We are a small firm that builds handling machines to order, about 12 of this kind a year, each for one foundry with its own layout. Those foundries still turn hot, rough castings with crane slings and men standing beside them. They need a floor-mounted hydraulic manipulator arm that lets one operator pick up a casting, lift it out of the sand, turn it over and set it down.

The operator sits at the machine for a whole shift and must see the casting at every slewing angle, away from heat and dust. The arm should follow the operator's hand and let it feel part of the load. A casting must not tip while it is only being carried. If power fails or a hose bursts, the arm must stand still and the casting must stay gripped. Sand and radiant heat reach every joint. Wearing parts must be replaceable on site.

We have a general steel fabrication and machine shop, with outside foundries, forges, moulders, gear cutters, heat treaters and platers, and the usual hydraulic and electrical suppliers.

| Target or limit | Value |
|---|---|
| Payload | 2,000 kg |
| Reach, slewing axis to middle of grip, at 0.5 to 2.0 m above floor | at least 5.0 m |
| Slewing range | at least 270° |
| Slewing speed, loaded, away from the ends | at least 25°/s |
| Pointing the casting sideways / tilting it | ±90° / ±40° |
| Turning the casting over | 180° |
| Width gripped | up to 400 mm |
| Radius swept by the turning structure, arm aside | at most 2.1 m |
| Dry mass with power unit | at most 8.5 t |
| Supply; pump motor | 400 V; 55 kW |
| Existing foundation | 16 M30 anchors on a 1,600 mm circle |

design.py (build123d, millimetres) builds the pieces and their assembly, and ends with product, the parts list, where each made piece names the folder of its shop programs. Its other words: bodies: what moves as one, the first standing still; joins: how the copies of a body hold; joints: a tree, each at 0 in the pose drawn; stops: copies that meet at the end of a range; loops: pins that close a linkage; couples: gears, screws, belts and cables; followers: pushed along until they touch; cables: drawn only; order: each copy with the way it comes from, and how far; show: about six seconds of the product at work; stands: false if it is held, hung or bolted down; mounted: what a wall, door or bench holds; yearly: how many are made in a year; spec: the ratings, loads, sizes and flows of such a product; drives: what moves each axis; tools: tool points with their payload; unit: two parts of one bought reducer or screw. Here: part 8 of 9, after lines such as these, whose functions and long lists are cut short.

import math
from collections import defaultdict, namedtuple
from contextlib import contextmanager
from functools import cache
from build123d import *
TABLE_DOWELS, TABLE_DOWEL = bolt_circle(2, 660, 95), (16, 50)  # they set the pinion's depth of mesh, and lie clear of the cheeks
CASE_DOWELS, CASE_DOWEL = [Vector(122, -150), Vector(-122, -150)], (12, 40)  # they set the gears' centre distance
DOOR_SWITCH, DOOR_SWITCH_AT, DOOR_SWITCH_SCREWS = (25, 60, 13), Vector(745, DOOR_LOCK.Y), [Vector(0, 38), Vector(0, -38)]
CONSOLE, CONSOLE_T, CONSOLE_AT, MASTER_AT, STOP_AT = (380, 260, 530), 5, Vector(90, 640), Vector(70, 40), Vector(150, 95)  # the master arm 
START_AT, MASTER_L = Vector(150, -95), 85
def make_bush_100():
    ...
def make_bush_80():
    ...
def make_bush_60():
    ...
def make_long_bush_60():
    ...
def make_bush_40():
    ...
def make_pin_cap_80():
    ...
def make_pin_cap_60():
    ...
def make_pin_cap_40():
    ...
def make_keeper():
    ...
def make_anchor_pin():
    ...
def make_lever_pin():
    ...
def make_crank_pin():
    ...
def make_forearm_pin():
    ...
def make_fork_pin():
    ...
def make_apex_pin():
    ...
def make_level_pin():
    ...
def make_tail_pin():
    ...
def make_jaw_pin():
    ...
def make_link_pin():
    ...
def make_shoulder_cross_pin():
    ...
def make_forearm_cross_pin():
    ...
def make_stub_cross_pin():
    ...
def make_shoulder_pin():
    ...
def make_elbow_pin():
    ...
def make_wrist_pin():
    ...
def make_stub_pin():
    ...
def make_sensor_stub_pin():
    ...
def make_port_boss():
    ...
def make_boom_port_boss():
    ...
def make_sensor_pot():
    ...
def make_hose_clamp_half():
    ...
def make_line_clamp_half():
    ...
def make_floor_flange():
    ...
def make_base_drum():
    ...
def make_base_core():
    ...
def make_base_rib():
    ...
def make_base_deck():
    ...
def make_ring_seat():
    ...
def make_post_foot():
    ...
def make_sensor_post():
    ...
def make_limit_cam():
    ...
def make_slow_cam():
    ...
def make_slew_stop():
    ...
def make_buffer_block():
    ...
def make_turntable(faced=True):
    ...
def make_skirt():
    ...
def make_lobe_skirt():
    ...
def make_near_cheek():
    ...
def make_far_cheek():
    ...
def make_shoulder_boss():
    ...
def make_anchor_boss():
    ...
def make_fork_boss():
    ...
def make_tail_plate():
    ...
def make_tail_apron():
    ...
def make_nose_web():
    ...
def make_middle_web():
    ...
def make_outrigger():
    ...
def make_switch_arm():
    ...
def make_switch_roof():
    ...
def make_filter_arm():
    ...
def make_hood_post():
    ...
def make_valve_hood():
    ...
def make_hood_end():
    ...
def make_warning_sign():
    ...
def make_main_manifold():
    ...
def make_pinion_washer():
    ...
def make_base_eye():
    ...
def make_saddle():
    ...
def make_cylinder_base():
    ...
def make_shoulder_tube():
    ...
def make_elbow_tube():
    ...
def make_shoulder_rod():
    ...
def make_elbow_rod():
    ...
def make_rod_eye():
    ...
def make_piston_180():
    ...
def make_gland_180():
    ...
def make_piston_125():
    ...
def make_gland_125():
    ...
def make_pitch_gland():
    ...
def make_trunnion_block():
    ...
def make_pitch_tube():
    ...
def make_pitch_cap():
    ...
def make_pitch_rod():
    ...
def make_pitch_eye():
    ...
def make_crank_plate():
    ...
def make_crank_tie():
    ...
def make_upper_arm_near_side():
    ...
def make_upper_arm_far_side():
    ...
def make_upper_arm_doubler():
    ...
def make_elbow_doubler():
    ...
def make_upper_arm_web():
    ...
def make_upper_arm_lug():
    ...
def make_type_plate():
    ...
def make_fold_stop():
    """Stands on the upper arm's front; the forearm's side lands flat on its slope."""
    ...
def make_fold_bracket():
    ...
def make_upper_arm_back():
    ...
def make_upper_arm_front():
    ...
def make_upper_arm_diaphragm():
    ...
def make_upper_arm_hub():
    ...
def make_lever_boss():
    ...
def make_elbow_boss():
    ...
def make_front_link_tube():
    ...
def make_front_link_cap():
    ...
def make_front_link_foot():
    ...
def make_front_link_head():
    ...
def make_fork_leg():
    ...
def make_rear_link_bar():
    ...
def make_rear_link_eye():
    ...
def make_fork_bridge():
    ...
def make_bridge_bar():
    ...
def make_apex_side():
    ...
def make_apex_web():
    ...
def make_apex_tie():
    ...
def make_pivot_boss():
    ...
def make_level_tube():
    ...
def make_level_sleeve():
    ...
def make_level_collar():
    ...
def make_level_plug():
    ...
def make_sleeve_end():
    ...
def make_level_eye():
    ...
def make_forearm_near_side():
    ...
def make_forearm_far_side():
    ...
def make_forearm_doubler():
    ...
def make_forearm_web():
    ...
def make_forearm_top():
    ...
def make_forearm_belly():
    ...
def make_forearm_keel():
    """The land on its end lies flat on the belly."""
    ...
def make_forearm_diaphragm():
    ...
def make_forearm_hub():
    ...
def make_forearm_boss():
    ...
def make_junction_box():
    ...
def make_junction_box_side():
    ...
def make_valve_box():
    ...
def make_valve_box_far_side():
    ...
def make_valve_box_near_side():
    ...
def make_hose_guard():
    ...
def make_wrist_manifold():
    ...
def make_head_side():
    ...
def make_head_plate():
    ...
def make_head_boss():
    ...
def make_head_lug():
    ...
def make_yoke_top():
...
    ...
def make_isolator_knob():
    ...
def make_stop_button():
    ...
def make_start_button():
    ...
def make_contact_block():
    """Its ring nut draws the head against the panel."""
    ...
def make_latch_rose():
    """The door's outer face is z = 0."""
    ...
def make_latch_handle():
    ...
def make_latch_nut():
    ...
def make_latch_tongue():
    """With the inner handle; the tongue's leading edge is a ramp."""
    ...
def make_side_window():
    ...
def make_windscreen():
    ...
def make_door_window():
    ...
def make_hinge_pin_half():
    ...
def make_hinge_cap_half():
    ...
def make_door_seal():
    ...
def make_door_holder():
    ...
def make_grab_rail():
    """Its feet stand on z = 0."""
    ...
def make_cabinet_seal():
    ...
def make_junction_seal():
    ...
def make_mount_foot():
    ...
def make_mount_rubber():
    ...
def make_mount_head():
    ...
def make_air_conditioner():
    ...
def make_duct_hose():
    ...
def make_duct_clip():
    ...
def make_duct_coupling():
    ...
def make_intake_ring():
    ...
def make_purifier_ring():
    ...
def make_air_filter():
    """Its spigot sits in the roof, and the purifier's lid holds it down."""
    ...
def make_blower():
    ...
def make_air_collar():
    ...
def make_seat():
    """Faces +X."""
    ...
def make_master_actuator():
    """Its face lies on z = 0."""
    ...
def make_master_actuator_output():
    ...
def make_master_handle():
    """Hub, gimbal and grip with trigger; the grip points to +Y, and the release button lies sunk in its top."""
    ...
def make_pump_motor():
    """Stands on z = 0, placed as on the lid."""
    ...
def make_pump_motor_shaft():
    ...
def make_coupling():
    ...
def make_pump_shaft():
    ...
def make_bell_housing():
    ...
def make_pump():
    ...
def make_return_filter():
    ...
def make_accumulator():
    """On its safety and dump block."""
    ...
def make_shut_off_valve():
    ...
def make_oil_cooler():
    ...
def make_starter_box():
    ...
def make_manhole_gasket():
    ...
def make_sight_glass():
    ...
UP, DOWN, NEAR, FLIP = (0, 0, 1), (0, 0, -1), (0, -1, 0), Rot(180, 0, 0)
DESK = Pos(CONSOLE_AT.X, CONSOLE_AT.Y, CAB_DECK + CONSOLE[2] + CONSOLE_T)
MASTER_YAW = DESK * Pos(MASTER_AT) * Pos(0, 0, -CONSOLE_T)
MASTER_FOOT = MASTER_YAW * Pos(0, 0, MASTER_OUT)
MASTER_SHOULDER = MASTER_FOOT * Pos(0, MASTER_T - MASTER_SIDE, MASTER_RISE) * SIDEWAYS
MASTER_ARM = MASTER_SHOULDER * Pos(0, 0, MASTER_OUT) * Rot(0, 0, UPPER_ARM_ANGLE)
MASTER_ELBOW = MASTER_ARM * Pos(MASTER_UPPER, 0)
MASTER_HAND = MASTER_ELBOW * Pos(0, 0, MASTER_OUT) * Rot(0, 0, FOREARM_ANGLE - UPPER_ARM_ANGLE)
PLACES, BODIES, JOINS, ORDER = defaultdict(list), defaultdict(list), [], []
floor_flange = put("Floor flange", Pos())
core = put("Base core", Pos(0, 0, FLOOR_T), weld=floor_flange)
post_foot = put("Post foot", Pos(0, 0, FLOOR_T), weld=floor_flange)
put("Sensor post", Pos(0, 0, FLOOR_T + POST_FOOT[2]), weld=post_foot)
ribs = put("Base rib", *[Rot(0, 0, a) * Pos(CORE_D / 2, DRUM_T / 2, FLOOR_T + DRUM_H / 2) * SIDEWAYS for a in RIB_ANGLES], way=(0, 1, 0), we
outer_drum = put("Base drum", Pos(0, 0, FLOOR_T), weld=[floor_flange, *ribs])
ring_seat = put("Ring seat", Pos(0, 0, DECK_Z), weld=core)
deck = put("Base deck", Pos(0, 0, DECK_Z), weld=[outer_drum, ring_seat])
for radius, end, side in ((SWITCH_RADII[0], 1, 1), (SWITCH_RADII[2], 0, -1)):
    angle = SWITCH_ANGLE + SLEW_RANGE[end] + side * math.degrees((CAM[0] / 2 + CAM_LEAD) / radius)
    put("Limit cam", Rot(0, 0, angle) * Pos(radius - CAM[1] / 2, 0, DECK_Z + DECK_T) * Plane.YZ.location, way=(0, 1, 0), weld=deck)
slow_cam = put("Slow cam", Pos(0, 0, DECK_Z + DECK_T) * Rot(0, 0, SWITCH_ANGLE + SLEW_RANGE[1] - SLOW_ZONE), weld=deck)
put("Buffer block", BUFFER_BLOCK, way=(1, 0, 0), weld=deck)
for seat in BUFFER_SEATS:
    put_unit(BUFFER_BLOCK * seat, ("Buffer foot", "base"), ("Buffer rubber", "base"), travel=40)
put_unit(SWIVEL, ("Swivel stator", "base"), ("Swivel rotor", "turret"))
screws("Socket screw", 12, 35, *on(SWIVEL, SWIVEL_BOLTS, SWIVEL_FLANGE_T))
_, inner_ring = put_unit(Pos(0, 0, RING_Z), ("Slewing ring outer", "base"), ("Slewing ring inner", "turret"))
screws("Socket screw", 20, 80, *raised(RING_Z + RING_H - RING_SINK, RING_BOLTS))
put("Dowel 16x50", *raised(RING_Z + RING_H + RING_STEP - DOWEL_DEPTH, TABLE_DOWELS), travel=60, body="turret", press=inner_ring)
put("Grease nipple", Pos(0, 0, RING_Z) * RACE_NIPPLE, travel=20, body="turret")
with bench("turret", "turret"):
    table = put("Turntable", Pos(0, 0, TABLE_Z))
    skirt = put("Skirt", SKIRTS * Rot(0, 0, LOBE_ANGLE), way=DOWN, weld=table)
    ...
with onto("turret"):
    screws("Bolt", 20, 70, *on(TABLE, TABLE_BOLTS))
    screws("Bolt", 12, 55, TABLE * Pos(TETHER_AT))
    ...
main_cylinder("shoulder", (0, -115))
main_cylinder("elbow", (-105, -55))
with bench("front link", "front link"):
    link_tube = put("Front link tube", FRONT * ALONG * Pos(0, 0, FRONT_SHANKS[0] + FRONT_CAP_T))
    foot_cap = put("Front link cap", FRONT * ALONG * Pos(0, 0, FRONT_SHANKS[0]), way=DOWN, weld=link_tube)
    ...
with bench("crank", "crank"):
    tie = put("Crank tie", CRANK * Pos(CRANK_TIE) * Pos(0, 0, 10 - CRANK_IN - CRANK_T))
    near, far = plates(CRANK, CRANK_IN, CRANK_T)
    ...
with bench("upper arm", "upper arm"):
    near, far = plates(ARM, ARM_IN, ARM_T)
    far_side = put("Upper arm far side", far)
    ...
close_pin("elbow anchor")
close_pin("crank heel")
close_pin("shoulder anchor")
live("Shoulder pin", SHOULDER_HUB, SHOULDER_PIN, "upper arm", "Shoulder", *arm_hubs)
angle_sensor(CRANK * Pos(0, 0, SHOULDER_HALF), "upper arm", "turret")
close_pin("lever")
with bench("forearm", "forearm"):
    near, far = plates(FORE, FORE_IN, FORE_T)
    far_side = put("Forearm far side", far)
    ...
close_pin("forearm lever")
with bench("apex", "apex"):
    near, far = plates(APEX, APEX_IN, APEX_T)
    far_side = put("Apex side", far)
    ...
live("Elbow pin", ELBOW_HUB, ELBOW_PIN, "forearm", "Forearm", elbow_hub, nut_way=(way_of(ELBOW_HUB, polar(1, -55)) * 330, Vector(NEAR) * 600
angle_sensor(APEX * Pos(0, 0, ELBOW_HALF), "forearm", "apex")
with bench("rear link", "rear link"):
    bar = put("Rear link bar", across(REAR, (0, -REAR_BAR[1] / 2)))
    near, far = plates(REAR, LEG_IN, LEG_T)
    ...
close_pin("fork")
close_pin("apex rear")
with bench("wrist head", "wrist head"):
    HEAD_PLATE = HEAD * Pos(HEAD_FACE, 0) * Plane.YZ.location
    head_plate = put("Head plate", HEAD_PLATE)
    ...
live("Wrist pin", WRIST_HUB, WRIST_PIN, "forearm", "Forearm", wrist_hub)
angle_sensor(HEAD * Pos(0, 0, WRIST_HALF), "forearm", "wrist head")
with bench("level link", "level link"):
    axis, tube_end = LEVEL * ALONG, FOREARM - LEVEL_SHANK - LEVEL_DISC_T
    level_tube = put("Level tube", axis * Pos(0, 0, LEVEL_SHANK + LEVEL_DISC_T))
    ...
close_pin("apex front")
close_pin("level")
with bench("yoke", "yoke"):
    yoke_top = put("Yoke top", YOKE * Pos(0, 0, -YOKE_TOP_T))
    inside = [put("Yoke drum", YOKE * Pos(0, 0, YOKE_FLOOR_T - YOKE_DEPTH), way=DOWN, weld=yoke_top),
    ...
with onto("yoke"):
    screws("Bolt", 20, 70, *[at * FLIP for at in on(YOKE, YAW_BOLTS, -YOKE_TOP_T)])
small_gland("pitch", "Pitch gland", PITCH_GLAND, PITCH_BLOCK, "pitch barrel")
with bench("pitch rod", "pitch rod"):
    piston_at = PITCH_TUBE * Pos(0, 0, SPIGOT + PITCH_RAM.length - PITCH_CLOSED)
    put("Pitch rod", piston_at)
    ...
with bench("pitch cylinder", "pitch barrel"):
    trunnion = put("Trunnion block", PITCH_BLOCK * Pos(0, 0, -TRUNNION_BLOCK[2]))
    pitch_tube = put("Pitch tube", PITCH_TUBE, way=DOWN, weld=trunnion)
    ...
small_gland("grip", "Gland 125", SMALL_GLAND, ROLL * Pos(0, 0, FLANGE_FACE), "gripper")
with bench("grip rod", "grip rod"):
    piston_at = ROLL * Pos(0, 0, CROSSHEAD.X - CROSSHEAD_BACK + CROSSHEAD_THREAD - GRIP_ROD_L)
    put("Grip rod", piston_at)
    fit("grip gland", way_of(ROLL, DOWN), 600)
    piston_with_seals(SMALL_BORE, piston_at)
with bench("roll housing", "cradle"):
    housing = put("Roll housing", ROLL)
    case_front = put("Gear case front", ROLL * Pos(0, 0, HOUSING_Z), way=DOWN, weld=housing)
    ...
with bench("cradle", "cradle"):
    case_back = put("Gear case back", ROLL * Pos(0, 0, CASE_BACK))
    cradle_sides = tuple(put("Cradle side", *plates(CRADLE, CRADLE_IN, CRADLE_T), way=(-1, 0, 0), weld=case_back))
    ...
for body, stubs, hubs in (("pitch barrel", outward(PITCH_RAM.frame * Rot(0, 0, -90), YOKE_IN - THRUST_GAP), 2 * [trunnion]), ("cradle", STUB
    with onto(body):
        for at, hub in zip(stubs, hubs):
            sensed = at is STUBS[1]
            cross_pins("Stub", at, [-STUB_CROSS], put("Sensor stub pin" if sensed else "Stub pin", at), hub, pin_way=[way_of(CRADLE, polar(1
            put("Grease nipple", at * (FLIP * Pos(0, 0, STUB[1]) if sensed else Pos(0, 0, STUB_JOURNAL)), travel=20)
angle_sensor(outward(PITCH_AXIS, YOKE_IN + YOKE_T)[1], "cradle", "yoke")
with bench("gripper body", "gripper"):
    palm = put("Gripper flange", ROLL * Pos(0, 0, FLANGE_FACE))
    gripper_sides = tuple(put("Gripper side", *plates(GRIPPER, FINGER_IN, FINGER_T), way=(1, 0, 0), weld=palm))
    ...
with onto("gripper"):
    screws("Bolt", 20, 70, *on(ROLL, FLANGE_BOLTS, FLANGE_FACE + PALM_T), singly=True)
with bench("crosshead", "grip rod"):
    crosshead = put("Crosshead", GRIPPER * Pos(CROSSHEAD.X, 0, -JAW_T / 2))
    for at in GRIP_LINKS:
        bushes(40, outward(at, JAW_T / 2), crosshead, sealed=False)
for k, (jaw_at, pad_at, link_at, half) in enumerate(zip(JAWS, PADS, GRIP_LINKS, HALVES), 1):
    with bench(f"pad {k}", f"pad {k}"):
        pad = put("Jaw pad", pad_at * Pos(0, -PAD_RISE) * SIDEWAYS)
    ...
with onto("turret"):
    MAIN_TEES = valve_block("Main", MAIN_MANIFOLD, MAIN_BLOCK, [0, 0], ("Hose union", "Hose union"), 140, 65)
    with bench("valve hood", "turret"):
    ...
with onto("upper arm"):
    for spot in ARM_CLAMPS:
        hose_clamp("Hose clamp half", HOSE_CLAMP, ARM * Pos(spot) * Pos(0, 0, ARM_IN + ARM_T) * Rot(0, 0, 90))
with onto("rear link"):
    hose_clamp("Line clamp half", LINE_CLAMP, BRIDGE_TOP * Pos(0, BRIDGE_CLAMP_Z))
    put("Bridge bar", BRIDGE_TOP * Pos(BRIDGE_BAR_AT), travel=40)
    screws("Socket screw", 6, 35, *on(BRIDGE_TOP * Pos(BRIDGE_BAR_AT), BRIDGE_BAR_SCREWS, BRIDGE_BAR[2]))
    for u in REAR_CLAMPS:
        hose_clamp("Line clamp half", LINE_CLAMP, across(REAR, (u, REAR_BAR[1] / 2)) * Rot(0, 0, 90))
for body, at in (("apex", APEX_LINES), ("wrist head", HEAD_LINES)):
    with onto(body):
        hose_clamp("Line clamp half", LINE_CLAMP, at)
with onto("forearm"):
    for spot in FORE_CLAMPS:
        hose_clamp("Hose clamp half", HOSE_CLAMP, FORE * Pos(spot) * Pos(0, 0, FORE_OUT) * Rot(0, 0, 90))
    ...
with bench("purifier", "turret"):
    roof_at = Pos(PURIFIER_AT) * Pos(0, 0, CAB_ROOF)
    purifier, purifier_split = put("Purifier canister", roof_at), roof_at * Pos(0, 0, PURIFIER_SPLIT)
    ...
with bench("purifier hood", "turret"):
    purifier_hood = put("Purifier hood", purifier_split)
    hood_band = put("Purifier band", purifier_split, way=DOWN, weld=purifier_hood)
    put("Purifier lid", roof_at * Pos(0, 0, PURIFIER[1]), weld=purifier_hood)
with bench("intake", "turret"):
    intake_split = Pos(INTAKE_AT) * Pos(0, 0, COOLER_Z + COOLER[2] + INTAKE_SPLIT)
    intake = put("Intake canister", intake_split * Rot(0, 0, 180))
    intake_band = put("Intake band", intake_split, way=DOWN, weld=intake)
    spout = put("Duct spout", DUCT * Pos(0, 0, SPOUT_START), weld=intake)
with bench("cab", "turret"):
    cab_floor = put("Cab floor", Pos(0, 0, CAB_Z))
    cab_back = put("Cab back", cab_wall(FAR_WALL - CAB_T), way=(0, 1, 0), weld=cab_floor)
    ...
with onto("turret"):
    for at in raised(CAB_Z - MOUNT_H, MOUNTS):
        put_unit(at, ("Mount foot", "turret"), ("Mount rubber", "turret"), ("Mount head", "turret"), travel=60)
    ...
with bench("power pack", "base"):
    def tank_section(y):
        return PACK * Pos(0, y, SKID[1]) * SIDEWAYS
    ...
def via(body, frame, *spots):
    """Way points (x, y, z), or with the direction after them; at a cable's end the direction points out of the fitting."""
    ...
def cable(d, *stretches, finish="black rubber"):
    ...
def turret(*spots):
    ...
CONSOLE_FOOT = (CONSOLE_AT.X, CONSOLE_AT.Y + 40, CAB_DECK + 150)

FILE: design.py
cable(6, via("turret", DOOR_SENSOR, (DOOR_SWITCH[0] / 2, 0, 7, 1, 0, 0)), turret((805, 1530, 1110, *DOWN), (775, 1530, 740, *DOWN), (760, 1440, 658, *NEAR), (740, 930, 658, *NEAR), (600, 830, 658, -1, 0, 0), (330, 830, 658, -1, 0, 0), (160, 790, 740), (105, 725, 850), (*CONSOLE_FOOT, *UP)))
cable(6, via("turret", MASTER_YAW, (0, 0, -MASTER_L, *DOWN)), turret((*CONSOLE_FOOT, *UP)))
MASTER_LOOM = via("master turret", MASTER_FOOT, (0, 90, 40)) + via("turret", DESK, (MASTER_AT.X - 20, CONSOLE[1] / 2 + 20, 0, *DOWN), (MASTER_AT.X - 40, CONSOLE[1] / 2, -130)) + turret((*CONSOLE_FOOT, *UP))
cable(5, via("master turret", MASTER_SHOULDER, (0, 0, -MASTER_L, *DOWN)), MASTER_LOOM)
cable(5, via("master arm", MASTER_ELBOW, (0, 0, -MASTER_L, *DOWN)), via("master arm", MASTER_ARM, (110, 0, -125)), MASTER_LOOM)
cable(5, via("master hand", handle, (-28, 0, -53, -1, 0, 0)), via("master hand", MASTER_HAND, (90, -20, -75)), via("master arm", MASTER_ARM, (120, -15, -130)), MASTER_LOOM)

if __name__ == "__main__":
    assembly = Compound(children=[
        *[at * make_floor_flange() for at in PLACES["Floor flange"]],  # Floor flange
        *[at * make_base_core() for at in PLACES["Base core"]],  # Base core
        *[at * make_post_foot() for at in PLACES["Post foot"]],  # Post foot
        *[at * make_sensor_post() for at in PLACES["Sensor post"]],  # Sensor post
        *[at * make_base_rib() for at in PLACES["Base rib"]],  # Base rib
        *[at * make_base_drum() for at in PLACES["Base drum"]],  # Base drum
        *[at * make_ring_seat() for at in PLACES["Ring seat"]],  # Ring seat
        *[at * make_base_deck() for at in PLACES["Base deck"]],  # Base deck
        *[at * make_limit_cam() for at in PLACES["Limit cam"]],  # Limit cam
        *[at * make_slow_cam() for at in PLACES["Slow cam"]],  # Slow cam
        *[at * make_buffer_block() for at in PLACES["Buffer block"]],  # Buffer block
        *[at * make_buffer_foot() for at in PLACES["Buffer foot"]],  # Buffer foot
        *[at * make_buffer_rubber() for at in PLACES["Buffer rubber"]],  # Buffer rubber
        *[at * make_swivel_stator() for at in PLACES["Swivel stator"]],  # Swivel stator
        *[at * make_swivel_rotor() for at in PLACES["Swivel rotor"]],  # Swivel rotor
        *[at * socket_screw(12, 35) for at in PLACES["Socket screw M12x35"]],  # Socket screw M12x35
        *[at * make_slewing_ring_outer() for at in PLACES["Slewing ring outer"]],  # Slewing ring outer
        *[at * make_slewing_ring_inner() for at in PLACES["Slewing ring inner"]],  # Slewing ring inner
        *[at * socket_screw(20, 80) for at in PLACES["Socket screw M20x80"]],  # Socket screw M20x80
        *[at * dowel(*TABLE_DOWEL) for at in PLACES["Dowel 16x50"]],  # Dowel 16x50
        *[at * make_grease_nipple() for at in PLACES["Grease nipple"]],  # Grease nipple
        *[at * make_turntable() for at in PLACES["Turntable"]],  # Turntable
        *[at * make_skirt() for at in PLACES["Skirt"]],  # Skirt
        *[at * make_lobe_skirt() for at in PLACES["Lobe skirt"]],  # Lobe skirt
        *[at * make_slew_stop() for at in PLACES["Slew stop"]],  # Slew stop
        *[at * make_near_cheek() for at in PLACES["Near cheek"]],  # Near cheek
        *[at * make_far_cheek() for at in PLACES["Far cheek"]],  # Far cheek
        *[at * make_nose_web() for at in PLACES["Nose web"]],  # Nose web
        *[at * make_middle_web() for at in PLACES["Middle web"]],  # Middle web
        *[at * make_tail_plate() for at in PLACES["Tail plate"]],  # Tail plate
        *[at * make_tail_apron() for at in PLACES["Tail apron"]],  # Tail apron
        *[at * make_shoulder_boss() for at in PLACES["Shoulder boss"]],  # Shoulder boss
        *[at * make_fork_boss() for at in PLACES["Fork boss"]],  # Fork boss
        *[at * make_anchor_boss() for at in PLACES["Anchor boss"]],  # Anchor boss
        *[at * make_keeper() for at in PLACES["Keeper"]],  # Keeper
        *[at * make_outrigger() for at in PLACES["Outrigger"]],  # Outrigger
        *[at * make_earth_stud() for at in PLACES["Earth stud"]],  # Earth stud
        *[at * make_switch_arm() for at in PLACES["Switch arm"]],  # Switch arm
        *[at * make_filter_arm() for at in PLACES["Filter arm"]],  # Filter arm
        *[at * make_hood_post() for at in PLACES["Hood post"]],  # Hood post
        *[at * make_bush_100() for at in PLACES["Bush 100"]],  # Bush 100
        *[at * dust_seal(100) for at in PLACES["Dust seal 100"]],  # Dust seal 100
        *[at * make_long_bush_60() for at in PLACES["Long bush 60"]],  # Long bush 60
        *[at * dust_seal(60) for at in PLACES["Dust seal 60"]],  # Dust seal 60
        *[at * hex_bolt(20, 70) for at in PLACES["Bolt M20x70"]],  # Bolt M20x70
        *[at * hex_bolt(12, 55) for at in PLACES["Bolt M12x55"]],  # Bolt M12x55
        *[at * make_access_plug() for at in PLACES["Access plug"]],  # Access plug
        *[at * make_sensor_magnet() for at in PLACES["Sensor magnet"]],  # Sensor magnet
        *[at * make_sensor_pot() for at in PLACES["Sensor pot"]],  # Sensor pot
        *[at * hex_bolt(8, 25) for at in PLACES["Bolt M8x25"]],  # Bolt M8x25
        *[at * make_angle_sensor() for at in PLACES["Angle sensor"]],  # Angle sensor
        *[at * socket_screw(5, 16) for at in PLACES["Socket screw M5x16"]],  # Socket screw M5x16
        *[at * make_slew_gearbox() for at in PLACES["Slew gearbox"]],  # Slew gearbox
        *[at * make_slew_gearbox_output() for at in PLACES["Slew gearbox output"]],  # Slew gearbox output
        *[at * make_slew_gearbox_input() for at in PLACES["Slew gearbox input"]],  # Slew gearbox input
        *[at * make_slew_pinion() for at in PLACES["Slew pinion"]],  # Slew pinion
        *[at * make_pinion_washer() for at in PLACES["Pinion washer"]],  # Pinion washer
        *[at * hex_bolt(16, 25) for at in PLACES["Bolt M16x25"]],  # Bolt M16x25
        *[at * make_slew_brake() for at in PLACES["Slew brake"]],  # Slew brake
        *[at * make_slew_motor() for at in PLACES["Slew motor"]],  # Slew motor
        *[at * make_slew_motor_shaft() for at in PLACES["Slew motor shaft"]],  # Slew motor shaft
        *[at * socket_screw(12, 120) for at in PLACES["Socket screw M12x120"]],  # Socket screw M12x120
        *[at * make_holding_valve() for at in PLACES["Holding valve"]],  # Holding valve
        *[at * make_limit_switch() for at in PLACES["Limit switch"]],  # Limit switch
        *[at * make_limit_switch_plunger() for at in PLACES["Limit switch plunger"]],  # Limit switch plunger
        *[at * socket_screw(6, 35) for at in PLACES["Socket screw M6x35"]],  # Socket screw M6x35
        *[at * make_panel_spacer() for at in PLACES["Panel spacer"]],  # Panel spacer
        *[at * make_switch_roof() for at in PLACES["Switch roof"]],  # Switch roof
        *[at * make_pressure_filter() for at in PLACES["Pressure filter"]],  # Pressure filter
        *[at * hex_bolt(10, 25) for at in PLACES["Bolt M10x25"]],  # Bolt M10x25
        *[at * make_eye_bolt() for at in PLACES["Eye bolt"]],  # Eye bolt
        *[at * make_gland_180() for at in PLACES["Gland 180"]],  # Gland 180
        *[at * rod_seal(80) for at in PLACES["Rod seal 80"]],  # Rod seal 80
        *[at * scraper(80) for at in PLACES["Scraper 80"]],  # Scraper 80
        *[at * gland_seal(180) for at in PLACES["Gland seal 180"]],  # Gland seal 180
        *[at * make_shoulder_rod() for at in PLACES["Shoulder rod"]],  # Shoulder rod
        *[at * make_rod_eye() for at in PLACES["Rod eye"]],  # Rod eye
        *[at * make_bush_80() for at in PLACES["Bush 80"]],  # Bush 80
        *[at * dust_seal(80) for at in PLACES["Dust seal 80"]],  # Dust seal 80
        *[at * o_ring(180) for at in PLACES["O ring 180"]],  # O ring 180
        *[at * make_piston_180() for at in PLACES["Piston 180"]],  # Piston 180
        *[at * piston_seal(180) for at in PLACES["Piston seal 180"]],  # Piston seal 180
        *[at * guide_ring(180) for at in PLACES["Guide ring 180"]],  # Guide ring 180
        *[at * make_shoulder_tube() for at in PLACES["Shoulder tube"]],  # Shoulder tube
        *[at * make_port_boss() for at in PLACES["Port boss"]],  # Port boss
        *[at * make_boom_port_boss() for at in PLACES["Boom port boss"]],  # Boom port boss
        *[at * make_boom_holding_valve() for at in PLACES["Boom holding valve"]],  # Boom holding valve
        *[at * make_cylinder_base() for at in PLACES["Cylinder base"]],  # Cylinder base
        *[at * make_saddle() for at in PLACES["Saddle"]],  # Saddle
        *[at * make_base_eye() for at in PLACES["Base eye"]],  # Base eye
        *[at * make_elbow_rod() for at in PLACES["Elbow rod"]],  # Elbow rod
        *[at * make_elbow_tube() for at in PLACES["Elbow tube"]],  # Elbow tube
        *[at * make_front_link_tube() for at in PLACES["Front link tube"]],  # Front link tube
        *[at * make_front_link_cap() for at in PLACES["Front link cap"]],  # Front link cap
        *[at * make_front_link_foot() for at in PLACES["Front link foot"]],  # Front link foot
        *[at * make_front_link_head() for at in PLACES["Front link head"]],  # Front link head
        *[at * make_crank_tie() for at in PLACES["Crank tie"]],  # Crank tie
        *[at * make_crank_plate() for at in PLACES["Crank plate"]],  # Crank plate
        *[at * make_crank_pin() for at in PLACES["Crank pin"]],  # Crank pin
        *[at * make_pin_cap_80() for at in PLACES["Pin cap 80"]],  # Pin cap 80
        *[at * make_upper_arm_far_side() for at in PLACES["Upper arm far side"]],  # Upper arm far side
        *[at * make_upper_arm_back() for at in PLACES["Upper arm back"]],  # Upper arm back
        *[at * make_upper_arm_front() for at in PLACES["Upper arm front"]],  # Upper arm front
        *[at * make_upper_arm_doubler() for at in PLACES["Upper arm doubler"]],  # Upper arm doubler
        *[at * make_upper_arm_web() for at in PLACES["Upper arm web"]],  # Upper arm web
        *[at * make_upper_arm_diaphragm() for at in PLACES["Upper arm diaphragm"]],  # Upper arm diaphragm
        *[at * make_upper_arm_near_side() for at in PLACES["Upper arm near side"]],  # Upper arm near side
        *[at * make_upper_arm_lug() for at in PLACES["Upper arm lug"]],  # Upper arm lug

        *[at * make_upper_arm_hub() for at in PLACES["Upper arm hub"]],  # Upper arm hub
        *[at * make_lever_boss() for at in PLACES["Lever boss"]],  # Lever boss
        *[at * make_elbow_doubler() for at in PLACES["Elbow doubler"]],  # Elbow doubler
        *[at * make_elbow_boss() for at in PLACES["Elbow boss"]],  # Elbow boss
        *[at * make_fold_stop() for at in PLACES["Fold stop"]],  # Fold stop
        *[at * make_fold_bracket() for at in PLACES["Fold bracket"]],  # Fold bracket
        *[at * make_fold_sensor() for at in PLACES["Fold sensor"]],  # Fold sensor
        *[at * make_sensor_nut() for at in PLACES["Sensor nut"]],  # Sensor nut
        *[at * make_type_plate() for at in PLACES["Type plate"]],  # Type plate
        *[at * pan_screw(4, 8) for at in PLACES["Pan screw M4x8"]],  # Pan screw M4x8
        *[at * make_anchor_pin() for at in PLACES["Anchor pin"]],  # Anchor pin
        *[at * make_shoulder_pin() for at in PLACES["Shoulder pin"]],  # Shoulder pin
        *[at * make_shoulder_cross_pin() for at in PLACES["Shoulder cross pin"]],  # Shoulder cross pin
        *[at * nut(16) for at in PLACES["Nut M16"]],  # Nut M16
        *[at * make_lever_pin() for at in PLACES["Lever pin"]],  # Lever pin
        *[at * make_forearm_far_side() for at in PLACES["Forearm far side"]],  # Forearm far side
        *[at * make_forearm_top() for at in PLACES["Forearm top"]],  # Forearm top
        *[at * make_forearm_belly() for at in PLACES["Forearm belly"]],  # Forearm belly
        *[at * make_forearm_keel() for at in PLACES["Forearm keel"]],  # Forearm keel
        *[at * make_forearm_doubler() for at in PLACES["Forearm doubler"]],  # Forearm doubler
        *[at * make_forearm_web() for at in PLACES["Forearm web"]],  # Forearm web
        *[at * make_forearm_diaphragm() for at in PLACES["Forearm diaphragm"]],  # Forearm diaphragm
        *[at * make_forearm_near_side() for at in PLACES["Forearm near side"]],  # Forearm near side
        *[at * make_forearm_hub() for at in PLACES["Forearm hub"]],  # Forearm hub
        *[at * make_forearm_boss() for at in PLACES["Forearm boss"]],  # Forearm boss
        *[at * make_hose_guard() for at in PLACES["Hose guard"]],  # Hose guard
        *[at * make_wrist_manifold() for at in PLACES["Wrist manifold"]],  # Wrist manifold
        *[at * make_wrist_tee() for at in PLACES["Wrist tee"]],  # Wrist tee
        *[at * screw_plug(18) for at in PLACES["Screw plug M18"]],  # Screw plug M18
        *[at * hose_union(18) for at in PLACES["Hose union M18"]],  # Hose union M18
        *[at * make_wrist_relief_plate() for at in PLACES["Wrist relief plate"]],  # Wrist relief plate
        *[at * make_wrist_valve() for at in PLACES["Wrist valve"]],  # Wrist valve
        *[at * socket_screw(6, 40) for at in PLACES["Socket screw M6x40"]],  # Socket screw M6x40
        *[at * socket_screw(6, 90) for at in PLACES["Socket screw M6x90"]],  # Socket screw M6x90
        *[at * socket_screw(10, 85) for at in PLACES["Socket screw M10x85"]],  # Socket screw M10x85
        *[at * make_terminal_block() for at in PLACES["Terminal block"]],  # Terminal block
        *[at * pan_screw(4, 10) for at in PLACES["Pan screw M4x10"]],  # Pan screw M4x10
        *[at * make_junction_seal() for at in PLACES["Junction seal"]],  # Junction seal
        *[at * make_forearm_pin() for at in PLACES["Forearm pin"]],  # Forearm pin
        *[at * make_apex_side() for at in PLACES["Apex side"]],  # Apex side
        *[at * make_apex_tie() for at in PLACES["Apex tie"]],  # Apex tie
        *[at * make_apex_web() for at in PLACES["Apex web"]],  # Apex web
        *[at * make_pivot_boss() for at in PLACES["Pivot boss"]],  # Pivot boss
        *[at * make_elbow_pin() for at in PLACES["Elbow pin"]],  # Elbow pin
        *[at * make_forearm_cross_pin() for at in PLACES["Forearm cross pin"]],  # Forearm cross pin
        *[at * make_rear_link_bar() for at in PLACES["Rear link bar"]],  # Rear link bar
        *[at * make_fork_leg() for at in PLACES["Fork leg"]],  # Fork leg
        *[at * make_fork_bridge() for at in PLACES["Fork bridge"]],  # Fork bridge
        *[at * make_rear_link_eye() for at in PLACES["Rear link eye"]],  # Rear link eye
        *[at * make_fork_pin() for at in PLACES["Fork pin"]],  # Fork pin
        *[at * make_pin_cap_60() for at in PLACES["Pin cap 60"]],  # Pin cap 60
        *[at * make_apex_pin() for at in PLACES["Apex pin"]],  # Apex pin
        *[at * make_head_plate() for at in PLACES["Head plate"]],  # Head plate
        *[at * make_head_side() for at in PLACES["Head side"]],  # Head side
        *[at * make_head_lug() for at in PLACES["Head lug"]],  # Head lug
        *[at * make_head_boss() for at in PLACES["Head boss"]],  # Head boss
        *[at * make_yaw_actuator() for at in PLACES["Yaw actuator"]],  # Yaw actuator
        *[at * make_yaw_actuator_shaft() for at in PLACES["Yaw actuator shaft"]],  # Yaw actuator shaft
        *[at * hex_bolt(24, 60) for at in PLACES["Bolt M24x60"]],  # Bolt M24x60
        *[at * make_wrist_pin() for at in PLACES["Wrist pin"]],  # Wrist pin
        *[at * make_level_tube() for at in PLACES["Level tube"]],  # Level tube
        *[at * make_sleeve_end() for at in PLACES["Sleeve end"]],  # Sleeve end
        *[at * make_level_sleeve() for at in PLACES["Level sleeve"]],  # Level sleeve
        *[at * make_level_collar() for at in PLACES["Level collar"]],  # Level collar
        *[at * make_level_plug() for at in PLACES["Level plug"]],  # Level plug
        *[at * make_level_eye() for at in PLACES["Level eye"]],  # Level eye
        *[at * make_level_pin() for at in PLACES["Level pin"]],  # Level pin
        *[at * make_yoke_top() for at in PLACES["Yoke top"]],  # Yoke top
        *[at * make_yoke_drum() for at in PLACES["Yoke drum"]],  # Yoke drum
        *[at * make_yoke_web() for at in PLACES["Yoke web"]],  # Yoke web
        *[at * make_yoke_floor() for at in PLACES["Yoke floor"]],  # Yoke floor
        *[at * make_yoke_cheek() for at in PLACES["Yoke cheek"]],  # Yoke cheek
        *[at * make_bush_60() for at in PLACES["Bush 60"]],  # Bush 60
        *[at * make_pitch_gland() for at in PLACES["Pitch gland"]],  # Pitch gland
        *[at * rod_seal(63) for at in PLACES["Rod seal 63"]],  # Rod seal 63
        *[at * scraper(63) for at in PLACES["Scraper 63"]],  # Scraper 63
        *[at * gland_seal(125) for at in PLACES["Gland seal 125"]],  # Gland seal 125
        *[at * make_pitch_rod() for at in PLACES["Pitch rod"]],  # Pitch rod
        *[at * make_pitch_eye() for at in PLACES["Pitch eye"]],  # Pitch eye
        *[at * o_ring(125) for at in PLACES["O ring 125"]],  # O ring 125
        *[at * make_piston_125() for at in PLACES["Piston 125"]],  # Piston 125
        *[at * piston_seal(125) for at in PLACES["Piston seal 125"]],  # Piston seal 125
        *[at * guide_ring(125) for at in PLACES["Guide ring 125"]],  # Guide ring 125
        *[at * make_trunnion_block() for at in PLACES["Trunnion block"]],  # Trunnion block
        *[at * make_pitch_tube() for at in PLACES["Pitch tube"]],  # Pitch tube
        *[at * make_pitch_cap() for at in PLACES["Pitch cap"]],  # Pitch cap
        *[at * hex_bolt(12, 30) for at in PLACES["Bolt M12x30"]],  # Bolt M12x30
        *[at * make_gland_125() for at in PLACES["Gland 125"]],  # Gland 125
        *[at * make_grip_rod() for at in PLACES["Grip rod"]],  # Grip rod
        *[at * make_roll_housing() for at in PLACES["Roll housing"]],  # Roll housing
        *[at * make_gear_case_front() for at in PLACES["Gear case front"]],  # Gear case front
        *[at * make_needle_bearing() for at in PLACES["Needle bearing"]],  # Needle bearing
        *[at * make_union_seal() for at in PLACES["Union seal"]],  # Union seal
        *[at * make_bearing_cup() for at in PLACES["Bearing cup"]],  # Bearing cup
        *[at * make_bearing_cone() for at in PLACES["Bearing cone"]],  # Bearing cone
        *[at * make_lip_seal() for at in PLACES["Lip seal"]],  # Lip seal
        *[at * make_spindle() for at in PLACES["Spindle"]],  # Spindle
        *[at * make_roll_gear() for at in PLACES["Roll gear"]],  # Roll gear
        *[at * make_spindle_nut() for at in PLACES["Spindle nut"]],  # Spindle nut
        *[at * make_holding_valve() for at in PLACES["Clamp check valve"]],  # Clamp check valve
        *[at * make_holding_valve() for at in PLACES["Release check valve"]],  # Release check valve
        *[at * make_grip_accumulator() for at in PLACES["Grip accumulator"]],  # Grip accumulator
        *[at * make_gear_case_back() for at in PLACES["Gear case back"]],  # Gear case back
        *[at * make_cradle_side() for at in PLACES["Cradle side"]],  # Cradle side
        *[at * make_cradle_boss() for at in PLACES["Cradle boss"]],  # Cradle boss
        *[at * make_tail_boss() for at in PLACES["Tail boss"]],  # Tail boss
        *[at * make_pilot_ring() for at in PLACES["Pilot ring"]],  # Pilot ring
        *[at * make_roll_motor() for at in PLACES["Roll motor"]],  # Roll motor
        *[at * make_roll_motor_shaft() for at in PLACES["Roll motor shaft"]],  # Roll motor shaft
        *[at * make_roll_pinion() for at in PLACES["Roll pinion"]],  # Roll pinion
        *[at * make_roll_pinion_washer() for at in PLACES["Roll pinion washer"]],  # Roll pinion washer
        *[at * hex_bolt(12, 20) for at in PLACES["Bolt M12x20"]],  # Bolt M12x20
        *[at * dowel(*CASE_DOWEL) for at in PLACES["Dowel 12x40"]],  # Dowel 12x40
        *[at * make_gear_case_ring() for at in PLACES["Gear case ring"]],  # Gear case ring
        *[at * hex_bolt(16, 130) for at in PLACES["Bolt M16x130"]],  # Bolt M16x130
        *[at * make_tail_seal() for at in PLACES["Tail seal"]],  # Tail seal
        *[at * make_tail_pin() for at in PLACES["Tail pin"]],  # Tail pin
        *[at * make_stub_pin() for at in PLACES["Stub pin"]],  # Stub pin
        *[at * make_stub_cross_pin() for at in PLACES["Stub cross pin"]],  # Stub cross pin
        *[at * nut(12) for at in PLACES["Nut M12"]],  # Nut M12
        *[at * make_sensor_stub_pin() for at in PLACES["Sensor stub pin"]],  # Sensor stub pin
        *[at * make_gripper_flange() for at in PLACES["Gripper flange"]],  # Gripper flange
        *[at * make_gripper_side() for at in PLACES["Gripper side"]],  # Gripper side
        *[at * make_gripper_rib() for at in PLACES["Gripper rib"]],  # Gripper rib
        *[at * make_jaw_boss() for at in PLACES["Jaw boss"]],  # Jaw boss
        *[at * make_crosshead() for at in PLACES["Crosshead"]],  # Crosshead
        *[at * make_bush_40() for at in PLACES["Bush 40"]],  # Bush 40
        *[at * make_jaw_pad() for at in PLACES["Jaw pad"]],  # Jaw pad
        *[at * make_pad_lug() for at in PLACES["Pad lug"]],  # Pad lug
        *[at * make_jaw() for at in PLACES["Jaw"]],  # Jaw
        *[at * dust_seal(40) for at in PLACES["Dust seal 40"]],  # Dust seal 40
        *[at * make_link_pin() for at in PLACES["Link pin"]],  # Link pin
        *[at * make_pin_cap_40() for at in PLACES["Pin cap 40"]],  # Pin cap 40
        *[at * make_jaw_pin() for at in PLACES["Jaw pin"]],  # Jaw pin
        *[at * make_grip_link_tie() for at in PLACES["Grip link tie"]],  # Grip link tie
        *[at * make_grip_link() for at in PLACES["Grip link"]],  # Grip link
        *[at * make_main_manifold() for at in PLACES["Main manifold"]],  # Main manifold
        *[at * make_main_tee() for at in PLACES["Main tee"]],  # Main tee
        *[at * hose_union(22) for at in PLACES["Hose union M22"]],  # Hose union M22
        *[at * make_main_relief_plate() for at in PLACES["Main relief plate"]],  # Main relief plate
        *[at * make_main_valve() for at in PLACES["Main valve"]],  # Main valve
        *[at * socket_screw(10, 120) for at in PLACES["Socket screw M10x120"]],  # Socket screw M10x120
        *[at * socket_screw(6, 120) for at in PLACES["Socket screw M6x120"]],  # Socket screw M6x120
        *[at * socket_screw(12, 140) for at in PLACES["Socket screw M12x140"]],  # Socket screw M12x140
        *[at * make_valve_hood() for at in PLACES["Valve hood"]],  # Valve hood
        *[at * make_hood_end() for at in PLACES["Hood end"]],  # Hood end
        *[at * make_warning_sign() for at in PLACES["Warning sign"]],  # Warning sign
        *[at * button_screw(8, 16) for at in PLACES["Button screw M8x16"]],  # Button screw M8x16
        *[at * make_hose_clamp_half() for at in PLACES["Hose clamp half"]],  # Hose clamp half
        *[at * clamp_insert(20) for at in PLACES["Clamp insert 20"]],  # Clamp insert 20
        *[at * clamp_insert(25) for at in PLACES["Clamp insert 25"]],  # Clamp insert 25
        *[at * hex_bolt(8, 65) for at in PLACES["Bolt M8x65"]],  # Bolt M8x65
        *[at * make_line_clamp_half() for at in PLACES["Line clamp half"]],  # Line clamp half
        *[at * clamp_insert(16) for at in PLACES["Clamp insert 16"]],  # Clamp insert 16
        *[at * hex_bolt(8, 40) for at in PLACES["Bolt M8x40"]],  # Bolt M8x40
        *[at * make_bridge_bar() for at in PLACES["Bridge bar"]],  # Bridge bar
        *[at * make_junction_box() for at in PLACES["Junction box"]],  # Junction box
        *[at * make_junction_box_side() for at in PLACES["Junction box side"]],  # Junction box side
        *[at * grommet("Junction") for at in PLACES["Junction grommet"]],  # Junction grommet
        *[at * make_valve_box() for at in PLACES["Valve box"]],  # Valve box
        *[at * make_valve_box_near_side() for at in PLACES["Valve box near side"]],  # Valve box near side
        *[at * make_valve_box_far_side() for at in PLACES["Valve box far side"]],  # Valve box far side
        *[at * make_harness_plug() for at in PLACES["Harness plug"]],  # Harness plug
        *[at * nut(5) for at in PLACES["Nut M5"]],  # Nut M5
        *[at * make_purifier_canister() for at in PLACES["Purifier canister"]],  # Purifier canister
        *[at * make_purifier_band() for at in PLACES["Purifier band"]],  # Purifier band
        *[at * make_duct_spout() for at in PLACES["Duct spout"]],  # Duct spout
        *[at * make_duct_pipe() for at in PLACES["Duct pipe"]],  # Duct pipe
        *[at * make_duct_coupling() for at in PLACES["Duct coupling"]],  # Duct coupling
        *[at * make_purifier_hood() for at in PLACES["Purifier hood"]],  # Purifier hood
        *[at * make_purifier_lid() for at in PLACES["Purifier lid"]],  # Purifier lid
        *[at * make_intake_canister() for at in PLACES["Intake canister"]],  # Intake canister
        *[at * make_intake_band() for at in PLACES["Intake band"]],  # Intake band
        *[at * make_cab_floor() for at in PLACES["Cab floor"]],  # Cab floor
        *[at * make_cab_back() for at in PLACES["Cab back"]],  # Cab back
        *[at * make_roof_pad() for at in PLACES["Roof pad"]],  # Roof pad
        *[at * make_cabinet_pad() for at in PLACES["Cabinet pad"]],  # Cabinet pad
        *[at * grommet("Floor") for at in PLACES["Floor grommet"]],  # Floor grommet
        *[at * make_cab_front() for at in PLACES["Cab front"]],  # Cab front
        *[at * make_cab_near_side() for at in PLACES["Cab near side"]],  # Cab near side
        *[at * make_cab_far_side() for at in PLACES["Cab far side"]],  # Cab far side
        *[at * make_cooler_hood() for at in PLACES["Cooler hood"]],  # Cooler hood
        *[at * make_cooler_floor() for at in PLACES["Cooler floor"]],  # Cooler floor
        *[at * make_intake_foot() for at in PLACES["Intake foot"]],  # Intake foot
        *[at * make_intake_ring() for at in PLACES["Intake ring"]],  # Intake ring
        *[at * make_cab_step() for at in PLACES["Cab step"]],  # Cab step
        *[at * make_grab_rail() for at in PLACES["Grab rail"]],  # Grab rail
        *[at * make_hat_post() for at in PLACES["Hat post"]],  # Hat post
        *[at * make_hat_arm() for at in PLACES["Hat arm"]],  # Hat arm
        *[at * make_hat() for at in PLACES["Hat"]],  # Hat
        *[at * make_conduit() for at in PLACES["Conduit"]],  # Conduit
        *[at * make_conduit_clip() for at in PLACES["Conduit clip"]],  # Conduit clip
        *[at * make_hinge_pin_half() for at in PLACES["Hinge pin half"]],  # Hinge pin half
        *[at * make_duct_hose() for at in PLACES["Duct hose"]],  # Duct hose
        *[at * make_duct_clip() for at in PLACES["Duct clip"]],  # Duct clip
        *[at * make_air_filter() for at in PLACES["Air filter"]],  # Air filter
        *[at * make_purifier_ring() for at in PLACES["Purifier ring"]],  # Purifier ring
        *[at * make_blower() for at in PLACES["Blower"]],  # Blower
        *[at * make_door_holder() for at in PLACES["Door holder"]],  # Door holder
        *[at * button_screw(6, 12) for at in PLACES["Button screw M6x12"]],  # Button screw M6x12
        *[at * nut(20) for at in PLACES["Nut M20"]],  # Nut M20
        *[at * make_door_switch() for at in PLACES["Door switch"]],  # Door switch
        *[at * make_side_window() for at in PLACES["Side window"]],  # Side window
        *[at * make_windscreen() for at in PLACES["Windscreen"]],  # Windscreen
        *[at * make_cable_gland() for at in PLACES["Cable gland"]],  # Cable gland
        *[at * make_gland_nut() for at in PLACES["Gland nut"]],  # Gland nut
        *[at * make_conduit_bush() for at in PLACES["Conduit bush"]],  # Conduit bush
        *[at * make_air_collar() for at in PLACES["Air collar"]],  # Air collar
        *[at * make_air_conditioner() for at in PLACES["Air conditioner"]],  # Air conditioner
        *[at * hex_bolt(8, 16) for at in PLACES["Bolt M8x16"]],  # Bolt M8x16
        *[at * make_cooler_grille() for at in PLACES["Cooler grille"]],  # Cooler grille
        *[at * make_mount_foot() for at in PLACES["Mount foot"]],  # Mount foot
        *[at * make_mount_rubber() for at in PLACES["Mount rubber"]],  # Mount rubber
        *[at * make_mount_head() for at in PLACES["Mount head"]],  # Mount head
        *[at * hex_bolt(12, 25) for at in PLACES["Bolt M12x25"]],  # Bolt M12x25
        *[at * make_console() for at in PLACES["Console"]],  # Console
        *[at * make_console_leg() for at in PLACES["Console leg"]],  # Console leg
        *[at * make_master_actuator() for at in PLACES["Master actuator"]],  # Master actuator
        *[at * make_master_actuator_output() for at in PLACES["Master actuator output"]],  # Master actuator output
        *[at * make_master_bracket() for at in PLACES["Master bracket"]],  # Master bracket
        *[at * button_screw(5, 20) for at in PLACES["Button screw M5x20"]],  # Button screw M5x20
        *[at * make_master_upper_link() for at in PLACES["Master upper link"]],  # Master upper link
        *[at * make_master_fore_link() for at in PLACES["Master fore link"]],  # Master fore link
        *[at * make_master_handle() for at in PLACES["Master handle"]],  # Master handle
        *[at * make_stop_button() for at in PLACES["Stop button"]],  # Stop button
        *[at * make_contact_block() for at in PLACES["Contact block"]],  # Contact block
        *[at * make_start_button() for at in PLACES["Start button"]],  # Start button
        *[at * make_seat() for at in PLACES["Seat"]],  # Seat
        *[at * hex_bolt(10, 20) for at in PLACES["Bolt M10x20"]],  # Bolt M10x20
        *[at * make_cab_door() for at in PLACES["Cab door"]],  # Cab door
        *[at * make_hinge_cap_half() for at in PLACES["Hinge cap half"]],  # Hinge cap half
        *[at * make_door_window() for at in PLACES["Door window"]],  # Door window
        *[at * make_door_seal() for at in PLACES["Door seal"]],  # Door seal
        *[at * make_latch_rose() for at in PLACES["Latch rose"]],  # Latch rose
        *[at * make_latch_handle() for at in PLACES["Latch handle"]],  # Latch handle
        *[at * make_latch_nut() for at in PLACES["Latch nut"]],  # Latch nut
        *[at * make_latch_tongue() for at in PLACES["Latch tongue"]],  # Latch tongue
        *[at * button_screw(5, 12) for at in PLACES["Button screw M5x12"]],  # Button screw M5x12
        *[at * make_mounting_panel() for at in PLACES["Mounting panel"]],  # Mounting panel
        *[at * make_power_supply() for at in PLACES["Power supply"]],  # Power supply
        *[at * make_safety_relay() for at in PLACES["Safety relay"]],  # Safety relay
        *[at * make_contactor() for at in PLACES["Contactor"]],  # Contactor
        *[at * make_limit_relay() for at in PLACES["Limit relay"]],  # Limit relay
        *[at * make_mains_breaker() for at in PLACES["Mains breaker"]],  # Mains breaker
        *[at * make_control_breaker() for at in PLACES["Control breaker"]],  # Control breaker
        *[at * make_overload_relay() for at in PLACES["Overload relay"]],  # Overload relay
        *[at * make_signal_strip() for at in PLACES["Signal strip"]],  # Signal strip
        *[at * make_standoff() for at in PLACES["Standoff"]],  # Standoff
        *[at * make_servo_board() for at in PLACES["Servo board"]],  # Servo board
        *[at * pan_screw(3, 6) for at in PLACES["Pan screw M3x6"]],  # Pan screw M3x6
        *[at * make_cabinet_shell() for at in PLACES["Cabinet shell"]],  # Cabinet shell

        *[at * make_cabinet_end() for at in PLACES["Cabinet end"]],  # Cabinet end
        *[at * make_nut_strip() for at in PLACES["Nut strip"]],  # Nut strip
        *[at * make_cabinet_frame() for at in PLACES["Cabinet frame"]],  # Cabinet frame
        *[at * make_cabinet_seal() for at in PLACES["Cabinet seal"]],  # Cabinet seal
        *[at * make_isolator_knob() for at in PLACES["Isolator knob"]],  # Isolator knob
        *[at * grommet("Wall") for at in PLACES["Wall grommet"]],  # Wall grommet
        *[at * make_cabinet_door() for at in PLACES["Cabinet door"]],  # Cabinet door
        *[at * make_tank_trough() for at in PLACES["Tank trough"]],  # Tank trough
        *[at * make_skid() for at in PLACES["Skid"]],  # Skid
        *[at * make_tank_front() for at in PLACES["Tank front"]],  # Tank front
        *[at * make_tank_back() for at in PLACES["Tank back"]],  # Tank back
        *[at * make_tank_baffle() for at in PLACES["Tank baffle"]],  # Tank baffle
        *[at * make_manhole_flange() for at in PLACES["Manhole flange"]],  # Manhole flange
        *[at * make_tank_lid() for at in PLACES["Tank lid"]],  # Tank lid
        *[at * make_pack_post() for at in PLACES["Pack post"]],  # Pack post
        *[at * make_pack_cross_rail() for at in PLACES["Pack cross rail"]],  # Pack cross rail
        *[at * make_pack_side_rail() for at in PLACES["Pack side rail"]],  # Pack side rail
        *[at * make_pack_shelf() for at in PLACES["Pack shelf"]],  # Pack shelf
        *[at * make_starter_wall() for at in PLACES["Starter wall"]],  # Starter wall
        *[at * make_motor_rail() for at in PLACES["Motor rail"]],  # Motor rail
        *[at * make_sight_glass() for at in PLACES["Sight glass"]],  # Sight glass
        *[at * screw_plug(22) for at in PLACES["Screw plug M22"]],  # Screw plug M22
        *[at * make_manhole_gasket() for at in PLACES["Manhole gasket"]],  # Manhole gasket
        *[at * make_manhole_cover() for at in PLACES["Manhole cover"]],  # Manhole cover
        *[at * grommet("Suction") for at in PLACES["Suction grommet"]],  # Suction grommet
        *[at * make_oil_cooler() for at in PLACES["Oil cooler"]],  # Oil cooler
        *[at * make_starter_box() for at in PLACES["Starter box"]],  # Starter box
        *[at * make_return_filter() for at in PLACES["Return filter"]],  # Return filter
        *[at * make_accumulator() for at in PLACES["Accumulator"]],  # Accumulator
        *[at * make_shut_off_valve() for at in PLACES["Shut-off valve"]],  # Shut-off valve
        *[at * make_pump_motor() for at in PLACES["Pump motor"]],  # Pump motor
        *[at * make_pump_motor_shaft() for at in PLACES["Pump motor shaft"]],  # Pump motor shaft
        *[at * make_motor_key() for at in PLACES["Motor key"]],  # Motor key
        *[at * make_coupling() for at in PLACES["Coupling"]],  # Coupling
        *[at * make_set_screw() for at in PLACES["Set screw"]],  # Set screw
        *[at * make_bell_housing() for at in PLACES["Bell housing"]],  # Bell housing
        *[at * hex_bolt(16, 45) for at in PLACES["Bolt M16x45"]],  # Bolt M16x45
        *[at * make_pump() for at in PLACES["Pump"]],  # Pump
        *[at * make_pump_shaft() for at in PLACES["Pump shaft"]],  # Pump shaft
        *[at * socket_screw(12, 40) for at in PLACES["Socket screw M12x40"]],  # Socket screw M12x40
        *[at * hex_bolt(20, 50) for at in PLACES["Bolt M20x50"]],  # Bolt M20x50
    ])
